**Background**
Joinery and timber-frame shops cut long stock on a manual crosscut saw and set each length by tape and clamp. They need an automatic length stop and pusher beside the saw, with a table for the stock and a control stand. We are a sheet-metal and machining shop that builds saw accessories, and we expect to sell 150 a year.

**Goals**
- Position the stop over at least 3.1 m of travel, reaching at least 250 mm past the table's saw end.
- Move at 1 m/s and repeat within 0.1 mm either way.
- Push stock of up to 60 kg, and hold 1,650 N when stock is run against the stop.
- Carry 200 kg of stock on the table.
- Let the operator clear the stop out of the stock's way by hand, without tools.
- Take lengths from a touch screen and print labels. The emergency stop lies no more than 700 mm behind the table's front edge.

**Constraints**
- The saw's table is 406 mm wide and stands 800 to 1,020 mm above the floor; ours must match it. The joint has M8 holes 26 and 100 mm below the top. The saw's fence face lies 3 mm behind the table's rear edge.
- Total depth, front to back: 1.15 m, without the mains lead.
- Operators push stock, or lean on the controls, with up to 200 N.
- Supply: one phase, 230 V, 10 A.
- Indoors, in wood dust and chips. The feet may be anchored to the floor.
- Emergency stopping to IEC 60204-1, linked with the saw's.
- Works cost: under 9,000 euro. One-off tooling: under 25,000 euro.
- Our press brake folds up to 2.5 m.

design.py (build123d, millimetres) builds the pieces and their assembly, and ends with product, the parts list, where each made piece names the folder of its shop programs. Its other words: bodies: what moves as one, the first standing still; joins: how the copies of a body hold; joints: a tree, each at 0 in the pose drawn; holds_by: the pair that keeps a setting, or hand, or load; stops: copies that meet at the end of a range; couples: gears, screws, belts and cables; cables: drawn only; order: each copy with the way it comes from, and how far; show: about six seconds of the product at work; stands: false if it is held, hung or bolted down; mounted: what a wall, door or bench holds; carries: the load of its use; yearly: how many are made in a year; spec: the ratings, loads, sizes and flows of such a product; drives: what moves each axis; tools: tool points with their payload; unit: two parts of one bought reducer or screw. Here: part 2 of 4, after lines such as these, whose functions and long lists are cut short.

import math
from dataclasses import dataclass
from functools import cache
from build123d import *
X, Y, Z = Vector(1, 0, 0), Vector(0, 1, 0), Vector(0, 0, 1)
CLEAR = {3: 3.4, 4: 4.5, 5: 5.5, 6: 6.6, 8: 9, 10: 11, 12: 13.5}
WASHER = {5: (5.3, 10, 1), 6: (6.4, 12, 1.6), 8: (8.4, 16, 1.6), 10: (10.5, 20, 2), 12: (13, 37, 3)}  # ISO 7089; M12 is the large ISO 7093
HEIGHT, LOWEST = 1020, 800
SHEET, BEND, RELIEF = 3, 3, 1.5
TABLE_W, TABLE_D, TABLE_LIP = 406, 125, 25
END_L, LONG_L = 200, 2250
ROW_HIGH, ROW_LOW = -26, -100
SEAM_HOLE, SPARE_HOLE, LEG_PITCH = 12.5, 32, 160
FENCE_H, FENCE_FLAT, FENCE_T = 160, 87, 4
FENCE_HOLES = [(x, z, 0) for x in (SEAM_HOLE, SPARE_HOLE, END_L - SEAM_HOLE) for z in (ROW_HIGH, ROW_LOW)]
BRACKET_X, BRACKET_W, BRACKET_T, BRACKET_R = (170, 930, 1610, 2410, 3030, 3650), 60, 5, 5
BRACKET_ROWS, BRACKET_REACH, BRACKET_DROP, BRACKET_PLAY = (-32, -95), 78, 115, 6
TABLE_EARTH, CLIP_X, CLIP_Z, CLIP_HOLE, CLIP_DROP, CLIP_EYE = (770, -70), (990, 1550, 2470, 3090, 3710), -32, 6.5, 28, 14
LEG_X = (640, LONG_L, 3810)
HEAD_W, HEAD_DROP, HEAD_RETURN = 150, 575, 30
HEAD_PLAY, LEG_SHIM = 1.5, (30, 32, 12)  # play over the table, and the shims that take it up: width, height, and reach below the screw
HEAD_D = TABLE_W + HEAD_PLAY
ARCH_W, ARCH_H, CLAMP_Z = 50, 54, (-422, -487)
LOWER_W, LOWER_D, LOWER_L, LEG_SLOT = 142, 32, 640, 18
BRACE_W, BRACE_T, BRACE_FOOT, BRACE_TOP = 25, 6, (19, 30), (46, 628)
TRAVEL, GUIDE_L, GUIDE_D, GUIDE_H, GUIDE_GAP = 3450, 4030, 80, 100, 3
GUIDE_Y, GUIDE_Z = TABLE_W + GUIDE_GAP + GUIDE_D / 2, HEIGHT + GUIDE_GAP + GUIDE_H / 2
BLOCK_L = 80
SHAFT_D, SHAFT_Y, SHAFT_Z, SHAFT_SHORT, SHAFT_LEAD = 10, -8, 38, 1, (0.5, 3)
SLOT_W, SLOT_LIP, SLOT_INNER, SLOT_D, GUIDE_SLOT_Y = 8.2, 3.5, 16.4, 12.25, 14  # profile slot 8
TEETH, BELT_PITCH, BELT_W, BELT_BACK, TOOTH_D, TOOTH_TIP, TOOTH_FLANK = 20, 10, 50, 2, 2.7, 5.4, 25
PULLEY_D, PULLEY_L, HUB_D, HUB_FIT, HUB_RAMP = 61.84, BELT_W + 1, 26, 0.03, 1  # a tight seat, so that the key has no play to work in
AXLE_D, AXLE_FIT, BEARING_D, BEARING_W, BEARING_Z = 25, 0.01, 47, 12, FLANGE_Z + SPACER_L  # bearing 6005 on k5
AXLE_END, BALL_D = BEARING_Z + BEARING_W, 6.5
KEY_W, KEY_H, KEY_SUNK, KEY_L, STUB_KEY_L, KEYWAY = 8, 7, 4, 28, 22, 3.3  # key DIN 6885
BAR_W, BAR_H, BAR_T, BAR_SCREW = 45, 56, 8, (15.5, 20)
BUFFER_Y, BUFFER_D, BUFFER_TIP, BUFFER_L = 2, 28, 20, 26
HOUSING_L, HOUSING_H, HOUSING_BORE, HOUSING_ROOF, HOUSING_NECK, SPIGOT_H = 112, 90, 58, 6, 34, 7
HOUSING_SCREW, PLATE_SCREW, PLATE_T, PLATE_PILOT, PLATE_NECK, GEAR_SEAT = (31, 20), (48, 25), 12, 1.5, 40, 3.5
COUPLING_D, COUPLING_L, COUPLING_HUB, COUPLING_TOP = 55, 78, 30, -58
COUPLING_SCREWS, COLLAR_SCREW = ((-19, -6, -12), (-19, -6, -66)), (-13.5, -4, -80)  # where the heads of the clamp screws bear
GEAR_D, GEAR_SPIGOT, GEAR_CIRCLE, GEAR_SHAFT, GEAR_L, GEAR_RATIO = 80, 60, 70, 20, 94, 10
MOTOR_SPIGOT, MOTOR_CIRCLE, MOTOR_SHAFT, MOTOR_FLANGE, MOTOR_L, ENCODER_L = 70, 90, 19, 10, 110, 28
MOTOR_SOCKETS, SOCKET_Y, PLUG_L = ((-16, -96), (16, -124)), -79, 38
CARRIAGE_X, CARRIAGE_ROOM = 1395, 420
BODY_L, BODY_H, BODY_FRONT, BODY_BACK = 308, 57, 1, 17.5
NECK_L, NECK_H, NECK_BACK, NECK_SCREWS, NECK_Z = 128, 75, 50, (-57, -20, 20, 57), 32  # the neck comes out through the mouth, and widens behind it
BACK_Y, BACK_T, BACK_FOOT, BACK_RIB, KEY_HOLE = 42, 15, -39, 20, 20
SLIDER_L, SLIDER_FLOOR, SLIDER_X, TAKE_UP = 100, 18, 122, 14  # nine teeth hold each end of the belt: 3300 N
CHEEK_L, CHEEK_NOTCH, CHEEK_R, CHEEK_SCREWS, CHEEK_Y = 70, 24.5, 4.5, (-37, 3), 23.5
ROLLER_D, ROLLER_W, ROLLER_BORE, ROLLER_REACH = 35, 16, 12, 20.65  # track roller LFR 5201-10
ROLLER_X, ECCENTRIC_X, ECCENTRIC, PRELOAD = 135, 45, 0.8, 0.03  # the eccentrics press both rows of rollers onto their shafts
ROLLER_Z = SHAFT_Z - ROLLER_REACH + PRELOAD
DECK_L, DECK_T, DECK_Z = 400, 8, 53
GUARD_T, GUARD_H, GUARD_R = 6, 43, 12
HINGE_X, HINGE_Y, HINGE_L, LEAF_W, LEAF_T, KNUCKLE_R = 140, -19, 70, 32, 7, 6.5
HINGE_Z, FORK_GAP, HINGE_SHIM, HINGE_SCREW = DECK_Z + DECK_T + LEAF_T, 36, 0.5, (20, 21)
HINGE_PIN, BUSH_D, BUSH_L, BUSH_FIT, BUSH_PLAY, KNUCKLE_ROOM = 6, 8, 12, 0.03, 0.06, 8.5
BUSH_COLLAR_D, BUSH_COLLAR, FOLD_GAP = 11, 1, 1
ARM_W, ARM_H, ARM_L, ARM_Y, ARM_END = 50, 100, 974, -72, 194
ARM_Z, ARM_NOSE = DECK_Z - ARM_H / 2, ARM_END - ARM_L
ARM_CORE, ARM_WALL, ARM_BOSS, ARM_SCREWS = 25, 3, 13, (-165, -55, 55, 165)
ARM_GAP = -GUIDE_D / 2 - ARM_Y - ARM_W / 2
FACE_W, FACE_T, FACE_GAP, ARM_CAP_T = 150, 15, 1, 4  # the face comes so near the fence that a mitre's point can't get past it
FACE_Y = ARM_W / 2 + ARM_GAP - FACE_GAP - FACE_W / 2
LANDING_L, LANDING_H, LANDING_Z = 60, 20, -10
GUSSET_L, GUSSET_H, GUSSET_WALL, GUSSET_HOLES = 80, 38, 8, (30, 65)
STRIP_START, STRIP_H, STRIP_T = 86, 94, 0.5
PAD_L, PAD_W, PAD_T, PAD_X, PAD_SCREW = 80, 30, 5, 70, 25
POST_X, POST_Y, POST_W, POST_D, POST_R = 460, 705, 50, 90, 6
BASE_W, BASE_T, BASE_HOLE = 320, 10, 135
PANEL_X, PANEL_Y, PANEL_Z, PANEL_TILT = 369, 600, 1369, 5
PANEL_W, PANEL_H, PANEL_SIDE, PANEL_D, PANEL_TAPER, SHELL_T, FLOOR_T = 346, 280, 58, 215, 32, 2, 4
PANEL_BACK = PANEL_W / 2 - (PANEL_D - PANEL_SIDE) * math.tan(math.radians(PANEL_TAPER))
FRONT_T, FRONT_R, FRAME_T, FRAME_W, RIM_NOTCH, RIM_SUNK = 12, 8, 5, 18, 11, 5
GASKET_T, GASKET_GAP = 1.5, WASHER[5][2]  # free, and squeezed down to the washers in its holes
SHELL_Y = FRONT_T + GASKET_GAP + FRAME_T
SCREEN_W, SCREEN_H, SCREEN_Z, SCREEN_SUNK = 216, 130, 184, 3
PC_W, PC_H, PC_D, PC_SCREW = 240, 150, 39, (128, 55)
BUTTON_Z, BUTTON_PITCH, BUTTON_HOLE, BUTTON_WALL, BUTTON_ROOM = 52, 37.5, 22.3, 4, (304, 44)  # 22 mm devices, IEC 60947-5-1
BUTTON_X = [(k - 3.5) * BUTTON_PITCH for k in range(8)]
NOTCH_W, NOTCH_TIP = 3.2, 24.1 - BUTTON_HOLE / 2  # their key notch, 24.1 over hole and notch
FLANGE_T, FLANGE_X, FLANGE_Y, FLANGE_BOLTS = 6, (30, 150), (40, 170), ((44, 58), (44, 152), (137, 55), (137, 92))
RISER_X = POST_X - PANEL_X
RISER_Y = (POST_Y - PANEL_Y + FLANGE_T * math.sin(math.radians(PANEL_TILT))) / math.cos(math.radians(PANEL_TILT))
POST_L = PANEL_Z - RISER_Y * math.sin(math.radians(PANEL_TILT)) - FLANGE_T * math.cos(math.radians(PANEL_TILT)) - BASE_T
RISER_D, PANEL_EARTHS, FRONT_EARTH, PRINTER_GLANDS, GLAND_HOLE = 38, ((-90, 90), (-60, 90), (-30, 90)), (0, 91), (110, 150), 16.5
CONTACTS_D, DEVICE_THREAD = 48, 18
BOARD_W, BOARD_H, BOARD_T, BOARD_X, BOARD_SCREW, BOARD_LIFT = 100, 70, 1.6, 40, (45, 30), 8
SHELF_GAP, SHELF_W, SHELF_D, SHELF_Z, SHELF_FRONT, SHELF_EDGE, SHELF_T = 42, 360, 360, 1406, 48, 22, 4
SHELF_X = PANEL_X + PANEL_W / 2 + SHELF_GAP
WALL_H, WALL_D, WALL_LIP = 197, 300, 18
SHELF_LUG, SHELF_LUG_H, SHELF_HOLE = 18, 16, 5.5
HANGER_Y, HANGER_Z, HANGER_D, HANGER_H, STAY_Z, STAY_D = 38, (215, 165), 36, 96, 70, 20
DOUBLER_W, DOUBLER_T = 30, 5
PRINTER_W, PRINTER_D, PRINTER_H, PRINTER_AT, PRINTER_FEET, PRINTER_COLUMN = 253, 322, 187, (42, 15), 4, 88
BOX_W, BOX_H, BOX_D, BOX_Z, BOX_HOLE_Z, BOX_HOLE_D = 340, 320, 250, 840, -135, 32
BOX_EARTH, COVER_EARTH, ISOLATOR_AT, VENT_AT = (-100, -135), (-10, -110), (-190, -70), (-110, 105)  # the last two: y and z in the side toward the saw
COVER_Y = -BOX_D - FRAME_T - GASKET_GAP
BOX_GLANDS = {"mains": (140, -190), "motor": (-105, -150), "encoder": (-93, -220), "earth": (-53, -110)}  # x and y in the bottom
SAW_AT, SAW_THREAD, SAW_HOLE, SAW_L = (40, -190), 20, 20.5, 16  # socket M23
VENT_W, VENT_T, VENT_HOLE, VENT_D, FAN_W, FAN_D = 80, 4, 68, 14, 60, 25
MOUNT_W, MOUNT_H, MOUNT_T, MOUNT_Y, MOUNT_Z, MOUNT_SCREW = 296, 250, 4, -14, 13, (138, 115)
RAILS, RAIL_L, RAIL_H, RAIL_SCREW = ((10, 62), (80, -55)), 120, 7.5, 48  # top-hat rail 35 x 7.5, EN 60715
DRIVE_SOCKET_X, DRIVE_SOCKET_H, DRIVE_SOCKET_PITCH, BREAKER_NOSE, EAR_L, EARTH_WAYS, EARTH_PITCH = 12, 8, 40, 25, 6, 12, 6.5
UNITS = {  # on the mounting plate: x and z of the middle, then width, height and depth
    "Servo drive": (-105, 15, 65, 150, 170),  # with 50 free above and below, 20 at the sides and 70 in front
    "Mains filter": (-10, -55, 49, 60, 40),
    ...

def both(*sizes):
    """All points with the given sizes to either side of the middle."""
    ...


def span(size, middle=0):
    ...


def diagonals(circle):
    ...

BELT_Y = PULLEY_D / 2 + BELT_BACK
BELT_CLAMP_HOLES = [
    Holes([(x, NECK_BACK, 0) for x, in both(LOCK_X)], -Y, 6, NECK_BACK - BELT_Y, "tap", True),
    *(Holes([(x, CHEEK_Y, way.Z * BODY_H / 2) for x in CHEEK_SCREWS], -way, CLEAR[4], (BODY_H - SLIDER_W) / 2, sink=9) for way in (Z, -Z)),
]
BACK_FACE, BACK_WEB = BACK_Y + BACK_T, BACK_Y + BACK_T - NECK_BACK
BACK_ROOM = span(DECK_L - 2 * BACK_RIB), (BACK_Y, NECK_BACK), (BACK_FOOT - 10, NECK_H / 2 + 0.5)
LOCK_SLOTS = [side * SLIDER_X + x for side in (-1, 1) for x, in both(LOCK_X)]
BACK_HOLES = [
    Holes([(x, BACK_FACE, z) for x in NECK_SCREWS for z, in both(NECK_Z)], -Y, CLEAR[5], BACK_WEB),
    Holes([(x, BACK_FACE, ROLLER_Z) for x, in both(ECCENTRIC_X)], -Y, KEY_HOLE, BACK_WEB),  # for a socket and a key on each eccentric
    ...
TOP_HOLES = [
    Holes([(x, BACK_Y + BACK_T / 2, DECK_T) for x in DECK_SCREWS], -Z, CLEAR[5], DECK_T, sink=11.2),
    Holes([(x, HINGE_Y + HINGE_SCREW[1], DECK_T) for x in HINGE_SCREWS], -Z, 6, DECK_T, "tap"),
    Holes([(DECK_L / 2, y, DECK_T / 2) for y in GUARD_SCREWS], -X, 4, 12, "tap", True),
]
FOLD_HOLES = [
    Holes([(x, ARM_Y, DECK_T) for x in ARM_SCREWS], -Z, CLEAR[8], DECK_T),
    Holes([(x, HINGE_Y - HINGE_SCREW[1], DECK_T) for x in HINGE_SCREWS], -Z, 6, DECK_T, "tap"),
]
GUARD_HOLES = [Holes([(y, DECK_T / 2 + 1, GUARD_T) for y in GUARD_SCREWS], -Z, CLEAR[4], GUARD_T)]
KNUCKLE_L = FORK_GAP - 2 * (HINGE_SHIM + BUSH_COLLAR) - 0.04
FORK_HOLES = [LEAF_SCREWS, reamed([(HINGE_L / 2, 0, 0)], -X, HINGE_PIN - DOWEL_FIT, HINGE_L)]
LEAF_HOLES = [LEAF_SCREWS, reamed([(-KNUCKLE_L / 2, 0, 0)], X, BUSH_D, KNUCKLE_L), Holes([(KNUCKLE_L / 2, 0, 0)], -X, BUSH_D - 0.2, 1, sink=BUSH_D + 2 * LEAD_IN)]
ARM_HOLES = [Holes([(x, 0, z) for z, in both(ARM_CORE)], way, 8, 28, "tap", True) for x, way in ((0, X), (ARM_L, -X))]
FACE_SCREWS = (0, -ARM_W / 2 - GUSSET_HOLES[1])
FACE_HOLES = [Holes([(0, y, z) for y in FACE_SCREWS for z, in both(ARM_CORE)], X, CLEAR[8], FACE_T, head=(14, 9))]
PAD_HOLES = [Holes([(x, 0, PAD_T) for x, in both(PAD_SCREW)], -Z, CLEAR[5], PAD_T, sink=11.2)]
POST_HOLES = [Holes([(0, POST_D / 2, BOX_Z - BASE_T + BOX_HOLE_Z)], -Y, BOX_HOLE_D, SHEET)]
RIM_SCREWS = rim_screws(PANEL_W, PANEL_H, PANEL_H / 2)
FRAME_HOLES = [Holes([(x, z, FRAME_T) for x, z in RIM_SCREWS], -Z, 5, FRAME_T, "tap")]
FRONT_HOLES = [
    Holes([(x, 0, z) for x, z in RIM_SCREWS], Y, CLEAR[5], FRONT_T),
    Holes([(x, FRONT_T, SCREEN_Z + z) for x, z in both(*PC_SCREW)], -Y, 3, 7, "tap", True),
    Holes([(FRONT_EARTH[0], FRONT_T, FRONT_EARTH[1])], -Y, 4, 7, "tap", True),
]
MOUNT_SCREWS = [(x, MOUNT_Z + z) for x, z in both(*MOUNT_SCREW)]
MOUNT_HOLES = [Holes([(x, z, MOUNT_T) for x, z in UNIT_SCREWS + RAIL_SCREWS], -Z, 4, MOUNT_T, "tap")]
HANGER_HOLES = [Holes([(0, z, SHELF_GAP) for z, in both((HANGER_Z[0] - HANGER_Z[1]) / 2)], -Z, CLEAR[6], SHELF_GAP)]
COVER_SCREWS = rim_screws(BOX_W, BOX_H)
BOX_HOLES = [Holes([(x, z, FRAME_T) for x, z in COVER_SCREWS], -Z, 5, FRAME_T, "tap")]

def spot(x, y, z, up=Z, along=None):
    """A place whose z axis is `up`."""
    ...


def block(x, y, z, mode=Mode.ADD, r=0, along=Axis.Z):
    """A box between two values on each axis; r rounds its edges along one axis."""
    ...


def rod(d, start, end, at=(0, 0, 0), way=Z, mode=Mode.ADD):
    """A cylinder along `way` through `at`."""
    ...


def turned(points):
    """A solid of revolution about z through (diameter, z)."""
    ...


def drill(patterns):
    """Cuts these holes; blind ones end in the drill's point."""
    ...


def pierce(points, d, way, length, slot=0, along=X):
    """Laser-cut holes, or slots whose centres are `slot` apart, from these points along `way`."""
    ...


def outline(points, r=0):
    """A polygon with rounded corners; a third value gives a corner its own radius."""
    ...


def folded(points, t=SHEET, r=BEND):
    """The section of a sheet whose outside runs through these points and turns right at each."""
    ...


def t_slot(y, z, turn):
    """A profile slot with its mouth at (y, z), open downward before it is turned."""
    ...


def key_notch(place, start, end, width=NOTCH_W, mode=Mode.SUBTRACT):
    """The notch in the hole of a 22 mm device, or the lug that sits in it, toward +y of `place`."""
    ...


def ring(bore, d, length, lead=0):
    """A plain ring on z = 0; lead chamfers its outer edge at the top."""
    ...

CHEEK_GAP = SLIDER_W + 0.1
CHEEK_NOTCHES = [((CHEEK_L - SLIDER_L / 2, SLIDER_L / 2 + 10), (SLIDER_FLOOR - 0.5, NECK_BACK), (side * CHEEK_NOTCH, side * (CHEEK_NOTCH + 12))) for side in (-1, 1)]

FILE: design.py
def make_belt_clamp():
    """Lies on the belt's back and is screwed to the slider by its cheeks, which stop short of the oil holes; the tension screw pushes its +x end."""
    with BuildPart() as part:
        block(span(SLIDER_L), (SLIDER_FLOOR, NECK_BACK), span(BODY_H))
        block(span(SLIDER_L), (SLIDER_FLOOR, BELT_Y), span(CHEEK_GAP), Mode.SUBTRACT)
        for notch in CHEEK_NOTCHES:
            block(*notch, Mode.SUBTRACT, CHEEK_R, Axis.Y)
        drill(BELT_CLAMP_HOLES)
    return part.part


def make_back_plate():
    """Takes the belt's pull: the clamps slide in its recess, pushed by the screws in its end ribs and locked through its slots."""
    with BuildPart() as part:
        block(span(DECK_L), (BACK_Y, BACK_FACE), (BACK_FOOT, DECK_Z))
        block(*BACK_ROOM, Mode.SUBTRACT, 8.5, Axis.Y)
        pierce([(x, BACK_FACE, 0) for x in LOCK_SLOTS], CLEAR[6], -Y, BACK_WEB, TAKE_UP)
        drill(BACK_HOLES)
    return part.part


def make_top_plate():
    with BuildPart() as part:
        block(span(DECK_L), (HINGE_Y, BACK_FACE), (0, DECK_T))
        drill(TOP_HOLES)
    return part.part


FOLD_OUTLINE = [(-DECK_L / 2, HINGE_Y - FOLD_GAP, 0), (-DECK_L / 2, ARM_Y - ARM_W / 2, 12), (ARM_END + ARM_CAP_T, ARM_Y - ARM_W / 2, 12), (ARM_END + ARM_CAP_T, HINGE_Y - FOLD_GAP, 0)]


def make_fold_plate():
    """Its rear edge stays clear of the top plate: the arm lands on its pads."""
    with BuildPart() as part:
        extrude(outline(FOLD_OUTLINE), DECK_T)
        drill(FOLD_HOLES)
    return part.part


GUARD_OUTLINE = [(-GUIDE_D / 2, 0, 1), (BACK_FACE, 0, 1), (BACK_FACE, GUARD_H, GUARD_R), (-GUIDE_D / 2, GUARD_H, GUARD_R)]


def make_carriage_guard():
    with BuildPart() as part:
        extrude(outline(GUARD_OUTLINE), GUARD_T)
        drill(GUARD_HOLES)
    return part.part


@cache
def hinge_section():
    """One extrusion for both halves of the hinge; the pin's axis lies in the leaf's top."""
    with BuildSketch() as section:
        add(outline([(0, 0), (0, -LEAF_T), (LEAF_W, -LEAF_T, 0.5), (LEAF_W, 0, 2)]))
        Circle(KNUCKLE_R)
    return section.face()


def make_hinge_fork():
    with BuildPart() as part:
        extrude(Plane.YZ * hinge_section(), HINGE_L / 2, both=True)
        block(span(FORK_GAP), span(2 * KNUCKLE_ROOM), span(2 * KNUCKLE_ROOM), Mode.SUBTRACT)
        drill(FORK_HOLES)
    return part.part


def make_hinge_leaf():
    with BuildPart() as part:
        extrude(Plane.YZ * hinge_section(), HINGE_L / 2, both=True)
        for side in (-1, 1):
            block((side * KNUCKLE_L / 2, side * HINGE_L), span(2 * KNUCKLE_ROOM), span(2 * KNUCKLE_ROOM), Mode.SUBTRACT)
        drill(LEAF_HOLES)
    return part.part


BUSH = [(BUSH_D + BUSH_FIT - 0.6, BUSH_L), (BUSH_D + BUSH_FIT, BUSH_L - 0.3), (BUSH_D + BUSH_FIT, 0), (BUSH_COLLAR_D, 0)]


def make_hinge_bush():
    """Pressed in up to its collar, which takes the thrust."""
    bore = HINGE_PIN + BUSH_PLAY
    with BuildPart() as part:
        add(turned([(bore, BUSH_L), *BUSH, (BUSH_COLLAR_D, -BUSH_COLLAR), (bore, -BUSH_COLLAR)]))
    return part.part


# ---------------------------------------------------------------- arm


@cache
def arm_section():
    """Profile 50 x 100 with six slots and two cores for M8."""
    mouths = [(0, -ARM_H / 2, 0), (0, ARM_H / 2, 180), *((y, z, 90 if y > 0 else -90) for y, z in both(ARM_W / 2, ARM_CORE))]
    with BuildSketch() as voids:
        Rectangle(ARM_W - 2 * ARM_WALL, ARM_H - 2 * ARM_WALL)
        with Locations(*(Pos(y, z) * Rot(0, 0, turn) for y, z, turn in mouths)):
            RectangleRounded(SLOT_INNER + 5, 2 * SLOT_D + 5, 3, mode=Mode.SUBTRACT)
        with Locations(*((0, z) for z, in both(ARM_CORE))):
            Circle(ARM_BOSS / 2, mode=Mode.SUBTRACT)
            Rectangle(ARM_W, ARM_WALL + 1, mode=Mode.SUBTRACT)
        with Locations(*((0, z) for z, in both(ARM_CORE + ARM_BOSS / 2))):
            Rectangle(ARM_WALL, ARM_BOSS, mode=Mode.SUBTRACT)
    with BuildSketch() as section:
        RectangleRounded(ARM_W, ARM_H, 3)
        add(voids.sketch, mode=Mode.SUBTRACT)
        add([t_slot(*mouth) for mouth in mouths], mode=Mode.SUBTRACT)
        with Locations(*((0, z) for z, in both(ARM_CORE))):
            Circle(ARM_HOLES[0].drilled[0] / 2, mode=Mode.SUBTRACT)
    return section.face()


def make_arm():
    with BuildPart() as part:
        extrude(Plane.YZ * arm_section(), ARM_L, dir=X)
        for holes in ARM_HOLES:
            for point in holes.at:
                rod(holes.d, 0, holes.depth, point, holes.way, Mode.SUBTRACT)
    return part.part


def make_stop_face():
    with BuildPart() as part:
        block((0, FACE_T), span(FACE_W, FACE_Y), span(ARM_H), r=4, along=Axis.X)
        drill(FACE_HOLES)
    return part.part


def make_arm_cap():
    with BuildPart() as part:
        block(span(ARM_W), span(ARM_H), (0, ARM_CAP_T), r=3)
        pierce([(0, z, 0) for z, in both(ARM_CORE)], CLEAR[8], Z, ARM_CAP_T)
    return part.part


def make_cover_strip():
    """Closes the arm's front slots against dust."""
    with BuildPart() as part:
        block((STRIP_START, ARM_L), span(STRIP_H), (0, STRIP_T), r=2)
    return part.part


def make_glide_pad():
    with BuildPart() as part:
        block(span(PAD_L), span(PAD_W), (0, PAD_T), r=6)
        drill(PAD_HOLES)
    return part.part


# ---------------------------------------------------------------- control stand

PANEL = Pos(PANEL_X, PANEL_Y, PANEL_Z) * Rot(-PANEL_TILT, 0, 0)
SHELL_PLAN = [(-PANEL_W / 2, SHELL_Y), (-PANEL_W / 2, PANEL_SIDE), (-PANEL_BACK, PANEL_D), (PANEL_BACK, PANEL_D), (PANEL_W / 2, PANEL_SIDE), (PANEL_W / 2, SHELL_Y)]
TAPER_OUT = Vector(math.cos(math.radians(PANEL_TAPER)), math.sin(math.radians(PANEL_TAPER)))
TAPER_MIDDLE = (Vector(SHELL_PLAN[3]) + Vector(SHELL_PLAN[4])) / 2
HANGER_SCREWS = [(PANEL * Pos(PANEL_W / 2 + SHELF_GAP, HANGER_Y, z)).position for z in (*HANGER_Z, STAY_Z)]


def make_floor_plate():
    with BuildPart() as part:
        block(span(BASE_W), span(BASE_W), (0, BASE_T), r=20)
        pierce([(x, y, 0) for x, y in both(BASE_HOLE, BASE_HOLE)], CLEAR[12], Z, BASE_T)
    return part.part


def make_post():
    """Tube 90 x 50 x 3, mitred to the panel's lean; the cables rise inside."""
    with BuildPart() as part:
        with BuildSketch():
            RectangleRounded(POST_W, POST_D, POST_R)
            RectangleRounded(POST_W - 2 * SHEET, POST_D - 2 * SHEET, POST_R - SHEET, mode=Mode.SUBTRACT)
        extrude(amount=POST_L + POST_D)
        split(bisect_by=Plane(Pos(0, 0, POST_L) * Rot(-PANEL_TILT, 0, 0)), keep=Keep.BOTTOM)
        drill(POST_HOLES)
    return part.part


def make_head_flange():
    (x0, x1), (y0, y1) = FLANGE_X, FLANGE_Y
    with BuildPart() as part:
        extrude(outline([(x0, y0), (x1, y0), (x1, y1 - 60), (x1 - 25, y1), (x0, y1)], 8), FLANGE_T)
        pierce([(RISER_X, RISER_Y, 0)], RISER_D, Z, FLANGE_T)
        pierce([(x, y, 0) for x, y in FLANGE_BOLTS], CLEAR[6], Z, FLANGE_T)
    return part.part


def make_panel_shell():
    with BuildPart() as part:
        extrude(Pos(0, 0, FLOOR_T) * folded(SHELL_PLAN, SHELL_T), PANEL_H - FLOOR_T - SHEET)
        pierce([(PANEL_W / 2, HANGER_Y, z) for z in (*HANGER_Z, STAY_Z)], CLEAR[6], -X, SHELL_T)
        pierce([TAPER_MIDDLE + Z * z + TAPER_OUT for z in PRINTER_GLANDS], GLAND_HOLE, -TAPER_OUT, SHELL_T + 2, along=Z)
    return part.part


def panel_lid():
    return outline([(*p, BEND + SHELL_T if 0 < k < len(SHELL_PLAN) - 1 else 0) for k, p in enumerate(SHELL_PLAN)])


def make_panel_roof():
    with BuildPart() as part:
        extrude(panel_lid(), SHEET)
    return part.part


def make_panel_floor():
    with BuildPart() as part:
        extrude(panel_lid(), FLOOR_T)
        pierce([(RISER_X, RISER_Y, 0)], RISER_D, Z, FLOOR_T)
        pierce([(x, y, 0) for x, y in FLANGE_BOLTS], CLEAR[6], Z, FLOOR_T)
        pierce([(x, y, 0) for x, y in PANEL_EARTHS], 5, Z, FLOOR_T)
    return part.part


def rim(width, heights, t, r):
    block(span(width), heights, (0, t), r=r)
    block(span(width - 2 * FRAME_W), (heights[0] + FRAME_W, heights[1] - FRAME_W), (0, t), Mode.SUBTRACT, 3)


def gasket(width, heights, r, screws):
    """Foam at its free thickness, with room for a washer round each screw."""
    with BuildPart() as part:
        rim(width, heights, GASKET_T, r)
        pierce([(x, z, 0) for x, z in screws], WASHER[5][1] + 0.5, Z, GASKET_T)
    return part.part


def make_panel_frame():
    with BuildPart() as part:
        rim(PANEL_W, (0, PANEL_H), FRAME_T, 3)
        drill(FRAME_HOLES)
    return part.part


def make_panel_gasket():
    return gasket(PANEL_W, (0, PANEL_H), FRONT_R, RIM_SCREWS)


def rim_notch(x, z):
    """The recess round a rim screw, open to the nearest edges: its spans in x and z."""
    reach = lambda v, middle: span(RIM_NOTCH, v) if v == middle else sorted((v - math.copysign(RIM_NOTCH / 2, v - middle), v + math.copysign(FRAME_W, v - middle)))
    return reach(x, 0), reach(z, PANEL_H / 2)


def make_front_plate():
    with BuildPart() as part:
        block(span(PANEL_W), (0, FRONT_T), (0, PANEL_H), r=FRONT_R, along=Axis.Y)
        block(span(SCREEN_W), (0, FRONT_T), span(SCREEN_H, SCREEN_Z), Mode.SUBTRACT, 3.2, Axis.Y)
        block(span(PC_W + 1), (SCREEN_SUNK, FRONT_T), span(PC_H + 1, SCREEN_Z), Mode.SUBTRACT, 8.5, Axis.Y)
        block(span(BUTTON_ROOM[0]), (BUTTON_WALL, FRONT_T), span(BUTTON_ROOM[1], BUTTON_Z), Mode.SUBTRACT, 8.5, Axis.Y)
        pierce([(x, 0, BUTTON_Z) for x in BUTTON_X], BUTTON_HOLE, Y, BUTTON_WALL)
        key_notch(spot(BUTTON_X[0], 0, BUTTON_Z, -Y), -BUTTON_WALL, 0)
        for xs, zs in (rim_notch(*screw) for screw in RIM_SCREWS):
            block(xs, (0, RIM_SUNK), zs, Mode.SUBTRACT, RIM_NOTCH / 2 - 0.5, Axis.Y)
        drill(FRONT_HOLES)
    return part.part


def make_mounting_plate():
    with BuildPart() as part:
        block(span(MOUNT_W), span(MOUNT_H, MOUNT_Z), (0, MOUNT_T), r=3)
        pierce([(x, z, 0) for x, z in MOUNT_SCREWS], CLEAR[4], Z, MOUNT_T)
        drill(MOUNT_HOLES)
    return part.part


def make_panel_board():
    """Fuses the 24 V, reads the buttons and the saw's state, and lights the lamps."""
    with BuildPart() as part:
        block(span(BOARD_W), span(BOARD_H), (0, BOARD_T))
        pierce([(x, y, 0) for x, y in both(*BOARD_SCREW)], 3.2, Z, BOARD_T)
    return part.part


def make_shelf():
    """Its top is on z = 0, the outside of its wall on x = 0 and its front on y = 0."""
    middle, t, back, eye = SHELF_W / 2, SHELF_T, 2 * SHELF_T + RELIEF, SHELF_LUG_H / 2
    lug = outline([(0, -eye), (SHELF_LUG, -eye, eye - 1), (SHELF_LUG, eye, eye - 1), (0, eye)])
    with BuildPart() as part:
        extrude(Pos(0, back) * (Plane.XZ * folded([(middle, -t), (0, -t), (0, WALL_H)], t, t)), SHELF_D - back, dir=Y)
        extrude(Pos(0, back) * (Plane.XZ * folded([(middle, 0), (SHELF_W, 0), (SHELF_W, -SHELF_EDGE)], t, t)), SHELF_D - back, dir=Y)
        extrude(Pos(back, 0) * (Plane.YZ * folded([(0, -SHELF_FRONT), (0, 0), (back, 0)], t, t)), SHELF_W - 2 * back, dir=X)
        extrude(Plane.XZ * Pos(SHELF_W - back, eye - SHELF_FRONT) * lug, t, dir=Y)
        pierce([(x, 0, eye - SHELF_FRONT) for x in (back + eye, SHELF_W - back + SHELF_LUG - eye)], SHELF_HOLE, Y, t)
        extrude(Pos(0, 0, back - t) * folded([(WALL_LIP, 0), (0, 0), (0, back)], t, t), WALL_H - back + t)
        extrude(Plane.YZ * outline([(WALL_D - 100, WALL_H), (SHELF_D, WALL_H), (SHELF_D, SHELF_EDGE)]), t, dir=X, mode=Mode.SUBTRACT)
        pierce([point - Vector(SHELF_X, PANEL_Y, SHELF_Z) for point in HANGER_SCREWS], CLEAR[6], X, t)
    return part.part


def make_shelf_doubler():
    """Welded inside the shell, to spread the pull of the shelf's three screws."""
    with BuildPart() as part:
        block(span(DOUBLER_W), (STAY_Z - DOUBLER_W / 2, HANGER_Z[0] + DOUBLER_W / 2), (0, DOUBLER_T), r=4)
        pierce([(0, z, 0) for z in (*HANGER_Z, STAY_Z)], CLEAR[6], Z, DOUBLER_T)
    return part.part


def make_shelf_block():
    with BuildPart() as part:
        block(span(HANGER_D), span(HANGER_H), (0, SHELF_GAP), r=4)
        drill(HANGER_HOLES)
    return part.part


def make_shelf_stay():
    return ring(CLEAR[6], STAY_D, SHELF_GAP, 0.5)


def make_connection_box():
    """Back, top and bottom; the outside of its back is on y = 0."""
    top = BOX_H / 2
    with BuildPart() as part:
        section = folded([(-BOX_D, top), (0, top), (0, -top), (-BOX_D, -top)], SHELL_T, SHELL_T)
        extrude(Plane.YZ * section, BOX_W / 2 - SHELL_T, both=True)
        pierce([(0, 0, BOX_HOLE_Z)], BOX_HOLE_D, -Y, SHELL_T)
        pierce([(BOX_EARTH[0], 0, BOX_EARTH[1])], 5, -Y, SHELL_T)
        pierce([(x, 0, z) for x, z in MOUNT_SCREWS], 7.1, -Y, SHELL_T)  # for pressed standoffs M4
        pierce([(x, y, -top) for x, y in BOX_GLANDS.values()], GLAND_HOLE, Z, SHELL_T)
        pierce([(*SAW_AT, -top)], SAW_HOLE, Z, SHELL_T)
    return part.part


def make_box_side():
    """Toward the saw it takes the isolator and the air outlet; the other side is upside down, with the fan low and a plug in place of the isolator."""
    top, r = BOX_H / 2, 2 * SHELL_T
    with BuildPart() as part:
        extrude(outline([(-BOX_D, -top), (0, -top, r), (0, top, r), (-BOX_D, top)]), SHELL_T)
        block(span(VENT_HOLE, VENT_AT[0]), span(VENT_HOLE, VENT_AT[1]), (0, SHELL_T), Mode.SUBTRACT, 1)
        pierce([(*ISOLATOR_AT, 0)], BUTTON_HOLE, Z, SHELL_T)
        key_notch(Pos(*ISOLATOR_AT), 0, SHELL_T)
    return part.part


def make_box_frame():
    with BuildPart() as part:
        rim(BOX_W, span(BOX_H), FRAME_T, 3)
        drill(BOX_HOLES)
    return part.part


def make_box_gasket():
    return gasket(BOX_W, span(BOX_H), 3, COVER_SCREWS)


def make_box_cover():
    with BuildPart() as part:
        block(span(BOX_W), span(BOX_H), (0, SHEET), r=3)
        pierce([(x, z, 0) for x, z in COVER_SCREWS], CLEAR[5], Z, SHEET)
        pierce([(*COVER_EARTH, 0)], 5, Z, SHEET)
    return part.part


# ---------------------------------------------------------------- standard parts

HEX = {3: (5.5, 2.4, 1.8), 4: (7, 3.2, 2.2), 5: (8, 4.7, 2.7), 6: (10, 5.2, 3), 8: (13, 6.8, 4), 10: (16, 8.4, 5), 12: (18, 10.8, 6), 16: (24, 14.8, 8), 20: (30, 18, 10)}  # across flats, nut, thin nut
SOCKET = {3: (5.5, 2.5), 4: (7, 3), 5: (8.5, 4), 6: (10, 5), 8: (13, 6)}  # head, key
BUTTON = {3: (5.7, 2), 4: (7.6, 2.5), 5: (9.5, 3), 6: (10.5, 4), 8: (14, 5), 10: (17.5, 6)}  # head, key


def hexagon(flats, start, end, mode=Mode.ADD):
    with BuildSketch(Plane.XY.offset(start)) as flat:
        RegularPolygon(flats / 2, 6, major_radius=False)
    extrude(flat.sketch, end - start, mode=mode)


@cache
def standard(name):
    """A screw, nut, washer, pin or stud by its standard's name."""
    norm, size = name.split()
    d, length = (*(float(v) for v in size.lstrip("M").split("x")), 0)[:2]
    shank = [(d, 0.6 - length), (d - 1.2, -length), (0, -length)]
    with BuildPart() as part:
        if norm == "ISO4762":
            add(turned([(0, d), (SOCKET[d][0] - d / 6, d), (SOCKET[d][0], 0.9 * d), (SOCKET[d][0], 0), (d, 0), *shank]))
            hexagon(SOCKET[d][1], 0.45 * d, d, Mode.SUBTRACT)
        elif norm == "ISO7380":
            head, high = BUTTON[d][0], 0.55 * d
            add(turned([(0, high), (0.45 * head, high), (0.72 * head, 0.74 * high), (0.9 * head, 0.4 * high), (head, 0.15 * high), (head, 0), (d, 0), *shank]))
            hexagon(BUTTON[d][1], 0.4 * high, high, Mode.SUBTRACT)
        elif norm == "ISO10642":
            add(turned([(0, 0), (2.24 * d, 0), (d, -0.62 * d), *shank]))
            hexagon(BUTTON[d][1], -0.44 * d, 0, Mode.SUBTRACT)
        elif norm == "ISO4017":
            add(turned([(0, 0), (d, 0), *shank]))
            hexagon(HEX[d][0], 0, round(0.63 * d, 1))
        elif norm == "ISO4026":
            add(turned([(0, 0), (d, 0), *shank]))
            hexagon(d / 2, -d / 2, 0, Mode.SUBTRACT)
        elif norm == "ROD":
            add(turned([(0, 0), (d, 0), *shank]))
        elif norm in ("ISO4032", "ISO4035"):
            hexagon(HEX[d][0], 0, HEX[d][1 if norm == "ISO4032" else 2])
            rod(d, 0, d, mode=Mode.SUBTRACT)
        elif norm == "ISO7040":
            flats, high, _ = HEX[d]
            hexagon(flats, 0, high)
            add(turned([(0, high), (0.94 * flats, high), (0.8 * flats, high + 0.3 * d), (0, high + 0.3 * d)]))
            rod(d, 0, 2 * d, mode=Mode.SUBTRACT)
        elif norm in ("ISO7089", "ISO7093"):
            add(ring(*WASHER[d]))
        elif norm == "STANDOFF":
            add(ring(d, 7.1, length))
        elif norm in ("ISO2338", "STUD"):
            add(turned([(0, 0), (d - 0.8, 0), (d, 0.5), (d, length - 0.5), (d - 0.8, length), (0, length)]))
        elif norm == "GLAND":
            add(turned([(10.5, -8), (d, -8), (d, 0), (15.2, 0), (15.2, 5.5), (21.2, 5.5), (21.2, 19), (15.2, 25), (10.5, 25)]))
            add(ring(10.5, 19, 3.5))
    return part.part


def ball_row(play=0, mode=Mode.ADD):
    with Locations((0, 0, BEARING_W / 2)):
        Torus((AXLE_D + BEARING_D) / 4, BALL_D / 2 + play, mode=mode)


def make_inner_ring():
    with BuildPart() as part:
        add(ring(AXLE_D, 32, BEARING_W))
        ball_row(0.05, Mode.SUBTRACT)
    return part.part


def make_outer_ring():
    with BuildPart() as part:
        add(ring(32.6, BEARING_D, BEARING_W))
        ball_row()
    return part.part


def make_leg_shim():
    """Hangs on a leg screw; picked to fit."""
    wide, high, below = LEG_SHIM
    with BuildPart() as part:
        block(span(wide), (-below, high - below), (0, HEAD_PLAY), r=2)
        pierce([(0, -below, 0)], CLEAR[10], Z, HEAD_PLAY, 2 * below, Y)
    return part.part


def make_landing_pad():
    """The arm rests and slides on two of these against the guide's face, and drops onto them if it is let go."""
    half = LANDING_L / 2
    with BuildPart() as part:
        section = outline([(-half, 0), (half, 0), (half, ARM_GAP, 3), (-half, ARM_GAP, 3)])
        extrude(Plane.XZ * section, LANDING_H / 2, both=True)
    return part.part


def make_key(shaft, length):
    with BuildPart() as part:
        with BuildSketch(Plane((shaft / 2 - KEY_SUNK, 0, 0), Z, X)):
            SlotOverall(length, KEY_W)
        extrude(amount=KEY_H)
    return part.part

@cache
def make_t_nut(thread):
    """Lies under the slot's lips; z = 0 is the profile's face."""
    with BuildPart() as part:
        block(span(22), span(15), (-SLOT_LIP - 7, -SLOT_LIP), r=1, along=Axis.X)
        rod(thread, -SLOT_D, 0, mode=Mode.SUBTRACT)
    return part.part


def make_roller_hub():
    return ring(ROLLER_BORE, 18, ROLLER_W)


def make_roller_tyre():
    with BuildPart() as part:
        add(ring(18, ROLLER_D, ROLLER_W - 0.4).moved(Pos(0, 0, 0.2)))
        with Locations((0, 0, ROLLER_W / 2)):
            Torus(ROLLER_REACH + 0.03, SHAFT_D / 2 + 0.03, mode=Mode.SUBTRACT)
    return part.part


def make_belt():
    """Open, with an end in each clamp."""
    with BuildPart() as part:
        with BuildSketch():
            SlotCenterToCenter(GUIDE_L - BLOCK_L, PULLEY_D + 2 * BELT_BACK)
            SlotCenterToCenter(GUIDE_L - BLOCK_L, PULLEY_D, mode=Mode.SUBTRACT)
        extrude(amount=BELT_W / 2, both=True)
        block(span(2 * SLIDER_X - SLIDER_L, CARRIAGE_X - GUIDE_L / 2), (0, GUIDE_D / 2), span(BELT_W), Mode.SUBTRACT)
    return part.part


def make_buffer():
    barrel = [(BUFFER_D - 4, 0), (BUFFER_D, 0.25 * BUFFER_L), (BUFFER_D, 0.6 * BUFFER_L), (BUFFER_TIP, BUFFER_L)]
    with BuildPart() as part:
        add(turned([(0, -BAR_T), (6, -BAR_T), (6, 0), *barrel, (0, BUFFER_L)]))
    return part.part


def slit(screw, d, hub):
    """Slits a hub on its -x side, between two heights, and cuts the way for its clamp screw."""
    block((-COUPLING_D, 0), span(1.5), hub, Mode.SUBTRACT)
    rod(SOCKET[d][0] + 0.5, -COUPLING_D, 0, screw, Y, Mode.SUBTRACT)
    rod(CLEAR[d], 0, -screw[1], screw, Y, Mode.SUBTRACT)
    rod(d, -screw[1], COUPLING_D, screw, Y, Mode.SUBTRACT)


def make_coupling():
    """Two clamping hubs with keyways and a preloaded spider; its top is on z = 0."""
    lower = COUPLING_HUB - COUPLING_L
    with BuildPart() as part:
        waist = [(COUPLING_D, -COUPLING_HUB), (COUPLING_D - 3, -COUPLING_HUB), (COUPLING_D - 3, lower), (COUPLING_D, lower)]
        add(turned([(AXLE_D, 0), (COUPLING_D, 0), *waist, (COUPLING_D, -COUPLING_L), (GEAR_SHAFT, -COUPLING_L), (GEAR_SHAFT, lower), (0, lower), (0, -COUPLING_HUB), (AXLE_D, -COUPLING_HUB)]))
        block((0, AXLE_D / 2 + KEYWAY), span(KEY_W), (-COUPLING_HUB, 0), Mode.SUBTRACT)
        block((0, 12.8), span(6), (-COUPLING_L, lower), Mode.SUBTRACT)
        slit(COUPLING_SCREWS[0], 6, (-COUPLING_HUB, 0))
        slit(COUPLING_SCREWS[1], 6, (-COUPLING_L, lower))
    return part.part


def make_gearhead_case():
    with BuildPart() as part:
        add(turned([(35.2, 3), (GEAR_SPIGOT, 3), (GEAR_SPIGOT, 0), (GEAR_D, 0), (GEAR_D, -60), (40, -60), (40, -46), (62, -46), (62, -19), (35.2, -19)]))
        block(span(GEAR_D), span(GEAR_D), (-GEAR_L, -60), r=4)
        add(turned([(0, -60), (40, -60), (40, 3.5 - GEAR_L), (MOTOR_SPIGOT, 3.5 - GEAR_L), (MOTOR_SPIGOT, -GEAR_L), (0, -GEAR_L)]), mode=Mode.SUBTRACT)
        pierce([(x, y, 0) for x, y in diagonals(GEAR_CIRCLE)], 6, -Z, 14)
        pierce([(x, y, -GEAR_L) for x, y in diagonals(MOTOR_CIRCLE)], 5, Z, 14)
        pierce([(-COLLAR_SCREW[0], 0, COLLAR_SCREW[2])], 8, Y, GEAR_D)
    return part.part


def make_gearhead_output():
    with BuildPart() as part:
        add(turned([(0, 40), (GEAR_SHAFT - 1, 40), (GEAR_SHAFT, 39.5), (GEAR_SHAFT, 4), (35, 4), (35, -19.1), (60, -19.1), (60, -45), (0, -45)]))
        block((0, 12.5), span(6), (10, 38))
    return part.part


def make_gearhead_input():
    with BuildPart() as part:
        add(turned([(0, -45.5), (39.8, -45.5), (39.8, -88), (MOTOR_SHAFT, -88), (MOTOR_SHAFT, -58), (0, -58)]))
        block((0, 12.3), span(6), (-88, -58), Mode.SUBTRACT)
        slit(COLLAR_SCREW, 4, (-88, -58))
    return part.part


def make_motor_stator():
    """Flange on z = 0, encoder at the far end, and two angled sockets toward -y."""
    half, end = GEAR_D / 2, -MOTOR_L - ENCODER_L
    with BuildPart() as part:
        block(span(GEAR_D), span(GEAR_D), (-MOTOR_FLANGE, 0), r=4)
        rod(MOTOR_SPIGOT, 0, 3)
        corner = [(half, half - 24), (half - 24, half)]
        body = outline([tuple(Vector(p).rotate(Axis.Z, turn))[:2] for turn in range(0, 360, 90) for p in corner], 3)
        extrude(Pos(0, 0, -MOTOR_L) * body, MOTOR_L - MOTOR_FLANGE)
        add(turned([(0, -MOTOR_L), (72, -MOTOR_L), (72, end + 3), (66, end), (0, end)]))
        for x, z in MOTOR_SOCKETS:
            block(span(20, x), (SOCKET_Y - 10, -25), span(20, z), r=4, along=Axis.Y)
            rod(17, z, z + 20, (x, SOCKET_Y, 0))
        add(turned([(0, 3), (20.1, 3), (20.1, -19.9), (45, -19.9), (45, -95.1), (15.1, -95.1), (15.1, end + 12), (0, end + 12)]), mode=Mode.SUBTRACT)
        pierce([(x, y, 0) for x, y in diagonals(MOTOR_CIRCLE)], CLEAR[5], -Z, MOTOR_FLANGE)
    return part.part


def make_motor_rotor():
    with BuildPart() as part:
        add(turned([(0, 35), (MOTOR_SHAFT - 1, 35), (MOTOR_SHAFT, 34.5), (MOTOR_SHAFT, 4), (20, 4), (20, -20), (44, -20), (44, -95), (15, -95), (15, -125), (0, -125)]))
        block((0, 12), span(6), (9, 33))
    return part.part


def make_motor_plug():
    with BuildPart() as part:
        add(turned([(17, -8), (22, -8), (22, 8), (19, 8), (19, 30), (13, PLUG_L), (0, PLUG_L), (0, 0), (17, 0)]))
    return part.part


def make_gusset():
    """Die-cast bracket with its corner on the z axis, its legs along +x and -y."""
    section = lambda inset: outline([(inset, -inset), (GUSSET_L, -inset), *([(GUSSET_L, -GUSSET_WALL), (GUSSET_WALL, -GUSSET_L)] if not inset else []), (inset, -GUSSET_L)])
    with BuildPart() as part:
        extrude(section(0), GUSSET_H / 2, both=True)
        extrude(section(GUSSET_WALL), GUSSET_H / 2 - 4, both=True, mode=Mode.SUBTRACT)
        middle, slot = sum(GUSSET_HOLES) / 2, GUSSET_HOLES[1] - GUSSET_HOLES[0]
        pierce([(middle, 0, 0)], CLEAR[8], -Y, GUSSET_WALL, slot)
        pierce([(0, -middle, 0)], CLEAR[8], X, GUSSET_WALL, slot, Y)
    return part.part


def make_cable_clip():
    """Its split foot snaps into a hole of its own in the sheet under z = 0; its eye lies toward -y."""
    with BuildPart() as part:
        block(span(16), (2 - CLIP_DROP, 9), (0, 2))
        rod(2 * CLIP_EYE, -8, 8, (0, -CLIP_DROP, CLIP_EYE), X)
        rod(22, -8, 8, (0, -CLIP_DROP, CLIP_EYE), X, Mode.SUBTRACT)
        add(turned([(0, 0), (CLIP_HOLE - 0.2, 0), (CLIP_HOLE - 0.2, -SHEET), (CLIP_HOLE + 0.7, -SHEET), (CLIP_HOLE - 2, -SHEET - 4), (0, -SHEET - 4)]))
        block(span(3.5), span(2 * CLIP_HOLE), (-SHEET - 4, 0), Mode.SUBTRACT)
    return part.part


def make_grommet(hole, wall):
    with BuildPart() as part:
        add(turned([(hole - 4, 2), (hole + 5, 2), (hole + 5, 0), (hole, 0), (hole, -wall), (hole + 1.5, -wall), (hole - 1, -wall - 2), (hole - 4, -wall - 2)]))
    return part.part


# ---------------------------------------------------------------- electrics: z = 0 is the face that carries each, y is up


def device(*head, keyed=0):
    """A 22 mm device with this head; one that is turned has a lug this long for the key notch."""
    with BuildPart() as part:
        add(turned([(0, -DEVICE_THREAD), (22, -DEVICE_THREAD), (22, 0), *head]))
        if keyed:
            key_notch(Pos(), -keyed, 0, NOTCH_W - 0.3, Mode.ADD)
    return part.part


def make_stop_button():
    return device((30, 0), (30, 14), (33, 16), (33, 27), (40, 31), (40, 42), (36, 46), (22, 48), (0, 48), keyed=BUTTON_WALL)


def make_reset_button():
    return device((30, 0), (30, 10), (28, 12), (24, 12), (24, 15), (0, 15.5))


def make_start_button():
    return device((30, 0), (30, 10), (24, 10), (24, 15), (35, 16), (35, 21), (30, 25), (16, 27), (0, 27.5))


def make_blanking_plug():
    return device((30, 0), (30, 2), (27, 3.5), (0, 4))


def make_usb_socket():
    """With its dust cap and the cap's tether."""
    with BuildPart() as part:
        add(device((30, 0), (30, 8), (27, 8), (27, 20), (24, 22), (0, 22)))
        block(span(8), (0, 22), (9, 12))
        rod(14, 8, 13, (0, 21, 0))
    return part.part


def make_isolator_handle():
    with BuildPart() as part:
        add(device((48, 0), (48, 5), (36, 7), (36, 14), (0, 14), keyed=SHELL_T - 0.2))
        block(span(9), span(42), (14, 30), r=3)
    return part.part


def make_legend_plate(width, drop):
    with BuildPart() as part:
        block(span(width), (-drop, width / 2), (0, 1), r=2)
        rod(BUTTON_HOLE, 0, 1, mode=Mode.SUBTRACT)
        key_notch(Pos(), 0, 1)
    return part.part


def make_contact_block(width=30, depth=CONTACTS_D):
    """With its ring nut; it stands on the back of the panel."""
    with BuildPart() as part:
        rod(29, 0, 10)
        block(span(width), span(40), (10, depth), r=2)
        rod(22, 0, DEVICE_THREAD, mode=Mode.SUBTRACT)
    return part.part


def make_touch_computer():
    """Glass on z = 0, with four ears, and four bosses on its back for the board."""
    ears = FRONT_T - SCREEN_SUNK
    with BuildPart() as part:
        block(span(PC_W), span(PC_H), (-PC_D, 0), r=8.5)
        block(span(SCREEN_W - 0.6), span(SCREEN_H - 0.6), (0, SCREEN_SUNK - 0.5), r=3.2)
        for x, y in both(*PC_SCREW):
            block(span(18, x - math.copysign(3, x)), span(12, y), (-ears - 2.5, -ears))
            rod(CLEAR[3], -ears - 2.5, -ears, (x, y, 0), mode=Mode.SUBTRACT)
        for x, y in both(*BOARD_SCREW):
            rod(6, -PC_D - BOARD_LIFT, -PC_D, (BOARD_X + x, y, 0))
            rod(3, -PC_D - BOARD_LIFT, -PC_D, (BOARD_X + x, y, 0), mode=Mode.SUBTRACT)
    return part.part


def screwed_unit(name):
    """A case with an ear above and below."""
    wide, high, deep = UNITS[name][2:]
    block(span(10), span(high + 2 * EAR_L + 10), (0, 2))
    block(span(wide), span(high), (0, deep), r=2)
    pierce([(0, y, 0) for y, in both(high / 2 + EAR_L)], CLEAR[4], Z, 2)


def make_servo_drive():
    wide, high, deep = UNITS["Servo drive"][2:]
    with BuildPart() as part:
        screwed_unit("Servo drive")
        with Locations(*((5 * k - wide / 2, 0) for k in (1, 2, 3))):
            block(span(2.5), span(high), (6, deep / 2), Mode.SUBTRACT)
        for k in (-1, 0, 1):
            block(span(16, DRIVE_SOCKET_X), span(30, k * DRIVE_SOCKET_PITCH), (deep, deep + DRIVE_SOCKET_H))
    return part.part


def make_flanged_unit(name):
    with BuildPart() as part:
        screwed_unit(name)
    return part.part


def make_saw_socket():
    """With its protective cap."""
    with BuildPart() as part:
        add(turned([(0, -SAW_L), (SAW_THREAD, -SAW_L), (SAW_THREAD, 0), (23, 0), (23, 10), (27, 10), (27, 24), (24, 26), (0, 26)]))
        hexagon(25, 0, 4)
    return part.part


def make_vent(fan=False):
    """A louvred filter that snaps into the box's side, with or without its fan."""
    with BuildPart() as part:
        block(span(VENT_W), span(VENT_W), (0, VENT_T), r=4)
        block(span(VENT_HOLE - 0.2), span(VENT_HOLE - 0.2), (-VENT_D, 0), r=2)
        block(span(VENT_HOLE + 1.2), span(20), (-SHELL_T - 2, -SHELL_T))
        with Locations(*((0, 8 * k) for k in range(-3, 4))):
            block(span(FAN_W - 2), span(4), (-VENT_D, VENT_T), Mode.SUBTRACT)
        if fan:
            block(span(FAN_W), span(FAN_W), (-VENT_D - FAN_D, -VENT_D), r=4)
            add(ring(FAN_W / 2, FAN_W - 3, FAN_D).moved(Pos(0, 0, -VENT_D - FAN_D)), mode=Mode.SUBTRACT)
    return part.part


def make_rail():
    with BuildPart() as part:
        half = [(13.5, 0), (13.5, RAIL_H - 1), (17.5, RAIL_H - 1), (17.5, RAIL_H), (12.5, RAIL_H), (12.5, 1)]
        extrude(Plane.YZ * outline(half + [(-y, z) for y, z in half[::-1]]), RAIL_L / 2, both=True)
        pierce([(x, 0, 0) for x, in both(RAIL_SCREW + 3)], CLEAR[4], Z, 1, 8)
    return part.part


def make_rail_unit(name, nose=0):
    """Clips over the rail's lips."""
    wide, high, deep = UNITS[name][2:]
    with BuildPart() as part:
        block(span(wide), span(high), (RAIL_H - 2.5, deep - nose))
        if nose:
            block(span(wide), span(45), (deep - nose, deep))
        block(span(wide), span(35), (RAIL_H - 1, RAIL_H), Mode.SUBTRACT)
        block(span(wide), span(34), (RAIL_H - 2.5, RAIL_H), Mode.SUBTRACT)
    return part.part


PRINTER_SIDE = [(0, PRINTER_FEET, 4), (PRINTER_D, PRINTER_FEET, 4), (PRINTER_D, 130, 60), (PRINTER_D - 40, PRINTER_FEET + PRINTER_H, 25), (24, PRINTER_FEET + PRINTER_H, 8), (0, 72, 40)]
PRINTER_SLOT, PRINTER_LEAN = 70, math.degrees(math.atan2(24, PRINTER_FEET + PRINTER_H - 72))
DISPLAY = Plane(Pos(PRINTER_COLUMN / 2 + 2, 0, 72) * Rot(90 - PRINTER_LEAN, 0, 0) * Pos(0, 62))
SLOT_X, PRINTER_SLOT_H, PRINTER_SEAM = (PRINTER_COLUMN + 6, PRINTER_W - 6), 12, 1.5
PRINTER_SCREWS, PRINTER_SCREW_Z = (SLOT_X[0] + 6, SLOT_X[1] - 12), 11


def make_printer_body():
    """Seams part the display's fascia and the front cover from the case."""
    side = outline(PRINTER_SIDE)
    skin = side - Pos(PRINTER_SEAM, 0) * side
    with BuildPart() as part:
        extrude(Plane.YZ * side, PRINTER_W, dir=X)
        block((PRINTER_COLUMN, PRINTER_W), (-1, PRINTER_D), (PRINTER_SLOT + 8, 2 * PRINTER_H), Mode.SUBTRACT)
        block(SLOT_X, (-1, 30), span(PRINTER_SLOT_H, PRINTER_SLOT), Mode.SUBTRACT, 5.5, Axis.Y)
        for x in (5, PRINTER_COLUMN - PRINTER_SEAM, PRINTER_W - 5):
            extrude((Plane.YZ.offset(x) * skin).faces(), PRINTER_SEAM, dir=X, mode=Mode.SUBTRACT)
        block((PRINTER_COLUMN, PRINTER_W - 5), (-1, PRINTER_SEAM), span(PRINTER_SEAM, PRINTER_SCREW_Z + 6), Mode.SUBTRACT)
        extrude(DISPLAY * outline([(-35, -50), (35, -50), (35, 49), (-35, 49)], 4), 1, both=True, mode=Mode.SUBTRACT)
        extrude(DISPLAY * outline([(-32, -47), (32, -47), (32, 47), (-32, 47)], 2), 3, both=True, mode=Mode.SUBTRACT)
        extrude(DISPLAY * outline([(-2, 50.5), (2, 50.5), (2, 56), (-2, 56)], 1.5), 3, both=True, mode=Mode.SUBTRACT)  # power key
        pierce([(x, -1, PRINTER_SCREW_Z) for x in PRINTER_SCREWS], 7, Y, 3)
        for x, y in both(PRINTER_W / 2 - 25, PRINTER_D / 2 - 25):
            rod(18, 0, PRINTER_FEET, (PRINTER_W / 2 + x, PRINTER_D / 2 + y, 0))
    return part.part


def make_printer_blade():
    """The tear-off edge in the label slot."""
    floor = PRINTER_SLOT - PRINTER_SLOT_H / 2
    with BuildPart() as part:
        section = outline([(6, floor), (12, floor), (12, floor + 7), (1.5, floor + 7), (3, floor + 3.5), (6, floor + 3.5)])
        extrude(Plane.YZ.offset(SLOT_X[0] + 8) * section, SLOT_X[1] - SLOT_X[0] - 22, dir=X)
    return part.part


def make_printer_screw():
    """The head of a screw of the front cover."""
    with BuildPart() as part:
        add(turned([(0, 0), (7, 0), (7, 2), (5, 3), (0, 3)]))
        hexagon(2.5, 1.5, 3, Mode.SUBTRACT)
    return part.part


def make_printer_hood():
    with BuildPart() as part:
        extrude(Plane.YZ.offset(PRINTER_COLUMN) * outline(PRINTER_SIDE), PRINTER_W - PRINTER_COLUMN, dir=X)
        split(bisect_by=Plane.XY.offset(PRINTER_SLOT + 8))
    return part.part


def make_printer_display():
    with BuildPart() as part:
        extrude(DISPLAY.offset(-3) * outline([(-32, -47), (32, -47), (32, 47), (-32, 47)], 2), 2)
    return part.part


# ---------------------------------------------------------------- where each copy stands

TOP = Pos(0, 0, HEIGHT)
GUIDE = Pos(0, GUIDE_Y, GUIDE_Z)
IDLER, DRIVE = ENDS = [GUIDE * Pos(BLOCK_L / 2), GUIDE * Pos(GUIDE_L - BLOCK_L / 2) * Rot(0, 0, 180)]
HALVES = [end * Rot(turn, 0, 0) for end in ENDS for turn in (0, 180)]  # of each block the upper, then the lower
HOUSING = GUIDE * Pos(GUIDE_L - BLOCK_L / 2, 0, -GUIDE_H / 2)
GEARHEAD = HOUSING * Pos(0, 0, -HOUSING_H - PLATE_T)
MOTOR = GEARHEAD * Pos(0, 0, -GEAR_L)
KEYED = Rot(0, 0, 180)  # all keys of the drive lie on one side
CARRIAGE = GUIDE * Pos(CARRIAGE_X, 0, 0)
CARRIAGE_ENDS = [CARRIAGE * Rot(0, 180, 0), CARRIAGE]
CLAMPS = [end * Pos(SLIDER_X) for end in CARRIAGE_ENDS]
WIPERS = [end * Pos(BODY_L / 2) for end in CARRIAGE_ENDS]
DECK = CARRIAGE * Pos(0, 0, DECK_Z)
ARM = CARRIAGE * Pos(ARM_NOSE, ARM_Y, ARM_Z)
HINGES = [CARRIAGE * Pos(x, HINGE_Y, HINGE_Z) for x, in both(HINGE_X)]
ROLLERS = [CARRIAGE * spot(x, 0, z, -Y) for reach, z in ((ROLLER_X, -ROLLER_Z), (ECCENTRIC_X + ECCENTRIC, ROLLER_Z)) for x, in both(reach)]
LEGS = [Pos(x, y, 0) * Rot(0, 0, 180 * (y > 0)) for x in LEG_X for y in (0, HEAD_D)]
FLANGES = [(0, -Y), (TABLE_W, Y)]
BRACE_X = [x - LOWER_W / 2 + SHEET for x in LEG_X]
BRACE_ENDS = [(HEAD_D - BRACE_FOOT[0], BRACE_FOOT[1], SHEET), (*BRACE_TOP, (HEAD_W - LOWER_W) / 2 + SHEET)]  # y, z, and how far out the washer lies
FENCE = TOP * spot(-END_L, TABLE_W + GUIDE_GAP + FENCE_T, 0, -Y)
BOX = Pos(POST_X, POST_Y + POST_D / 2, BOX_Z) * Rot(0, 0, 180)
BOX_SIDES = [BOX * spot(way.X * (BOX_W / 2 - SHELL_T), 0, 0, way) for way in (X, -X)]
BOX_RIM, COVER = BOX * spot(0, -BOX_D, 0, -Y), BOX * spot(0, COVER_Y, 0, -Y)
SHELF = Pos(SHELF_X, PANEL_Y, SHELF_Z)
SHELF_SCREWS, SHELF_GRIP = [spot(*(point + X * SHELF_T), X) for point in HANGER_SCREWS], SHELF_T + SHELF_GAP + SHELL_T + DOUBLER_T
PRINTER = SHELF * Pos(*PRINTER_AT, 0)
SHEET_SCREWS = {  # two of the fence plate's screws go on into the rear splice plate
    "Splice": [TOP * spot(seam + x, y, z, out) for seam in (0, LONG_L) for y, out in FLANGES for x, in both(SEAM_HOLE) for z in (ROW_HIGH, ROW_LOW) if y == 0 or seam + x > 0],
    "Fence": [FENCE * spot(x, z, 0, -Z) for x, z, _ in FENCE_HOLES[2:]],
    "Leg": [TOP * spot(leg + x, y + SHEET * out.Y, ROW_LOW, out) for leg in LEG_X for y, out in ((0, -Y), (HEAD_D, Y)) for x, in both(LEG_PITCH / 2)],
    "Bracket": [TOP * spot(x, TABLE_W + BRACKET_T, z, Y) for x in BRACKET_X for z in BRACKET_ROWS],
    "Guide": [GUIDE * spot(x, GUIDE_SLOT_Y, -GUIDE_H / 2 - BRACKET_T, -Z) for x in BRACKET_X],
    "Clamp": [leg * spot(0, -SHEET, HEIGHT + z, -Y) for leg in LEGS for z in CLAMP_Z],
    "Arm": [DECK * spot(x, ARM_Y, DECK_T) for x in ARM_SCREWS],
    "Gusset": [ARM * spot(x, -ARM_W / 2 - GUSSET_WALL, z, -Y) for z, in both(ARM_CORE) for x in GUSSET_HOLES],
}
GLANDS = [BOX * spot(x, y, -BOX_H / 2, -Z) for x, y in BOX_GLANDS.values()] + [PANEL * spot(TAPER_MIDDLE.X, TAPER_MIDDLE.Y, z, TAPER_OUT, Z) for z in PRINTER_GLANDS]
SAW_SOCKET = BOX * spot(*SAW_AT, -BOX_H / 2, -Z)
EARTHS = [  # each stud, and the wall that it is pressed into
    (TOP * spot(TABLE_EARTH[0], TABLE_W, TABLE_EARTH[1], -Y), SHEET), (BOX * spot(BOX_EARTH[0], 0, BOX_EARTH[1], -Y), SHELL_T),
    (COVER * spot(*COVER_EARTH, SHEET, -Z), SHEET), *((PANEL * spot(x, y, 0), FLOOR_T) for x, y in PANEL_EARTHS),
]
PAD_SCREWS = [ARM * spot(PAD_X + x, 0, -ARM_H / 2 - PAD_T, -Z) for x, in both(PAD_SCREW)]
FACE_NUTS = [ARM * spot(GUSSET_WALL, FACE_SCREWS[1], z, X) for z, in both(ARM_CORE)]
ISOLATOR, SPARE_SIDE = (side * Pos(*ISOLATOR_AT, SHELL_T) for side in BOX_SIDES)
OUTLET, INLET = (side * Pos(*VENT_AT, SHELL_T) for side in BOX_SIDES)


def lifted(places, by):
    return [place * Pos(0, 0, by) for place in places]


def behind(places, by):
    """On the far side of a wall `by` thick, facing away."""
    return [place * Pos(0, 0, -by) * Rot(180, 0, 0) for place in places]


def screwed(frame, holes, by=0):
    """Screw places at the mouths of these holes, or at the floors of their counterbores."""
    return [frame * spot(*point, -holes.way) * Pos(0, 0, by - (holes.head[1] if holes.head else 0)) for point in holes.at]


def on_front(k, out=0):
    return PANEL * spot(BUTTON_X[k], -out, BUTTON_Z, -Y)


def on_mount(x, z, out=0):
    return BOX * spot(x, MOUNT_Y - out, z, -Y)


AT = {
    "Long table": [TOP],
    "Short table": [TOP * Pos(LONG_L)],
    "End table": [TOP * Pos(-END_L)],
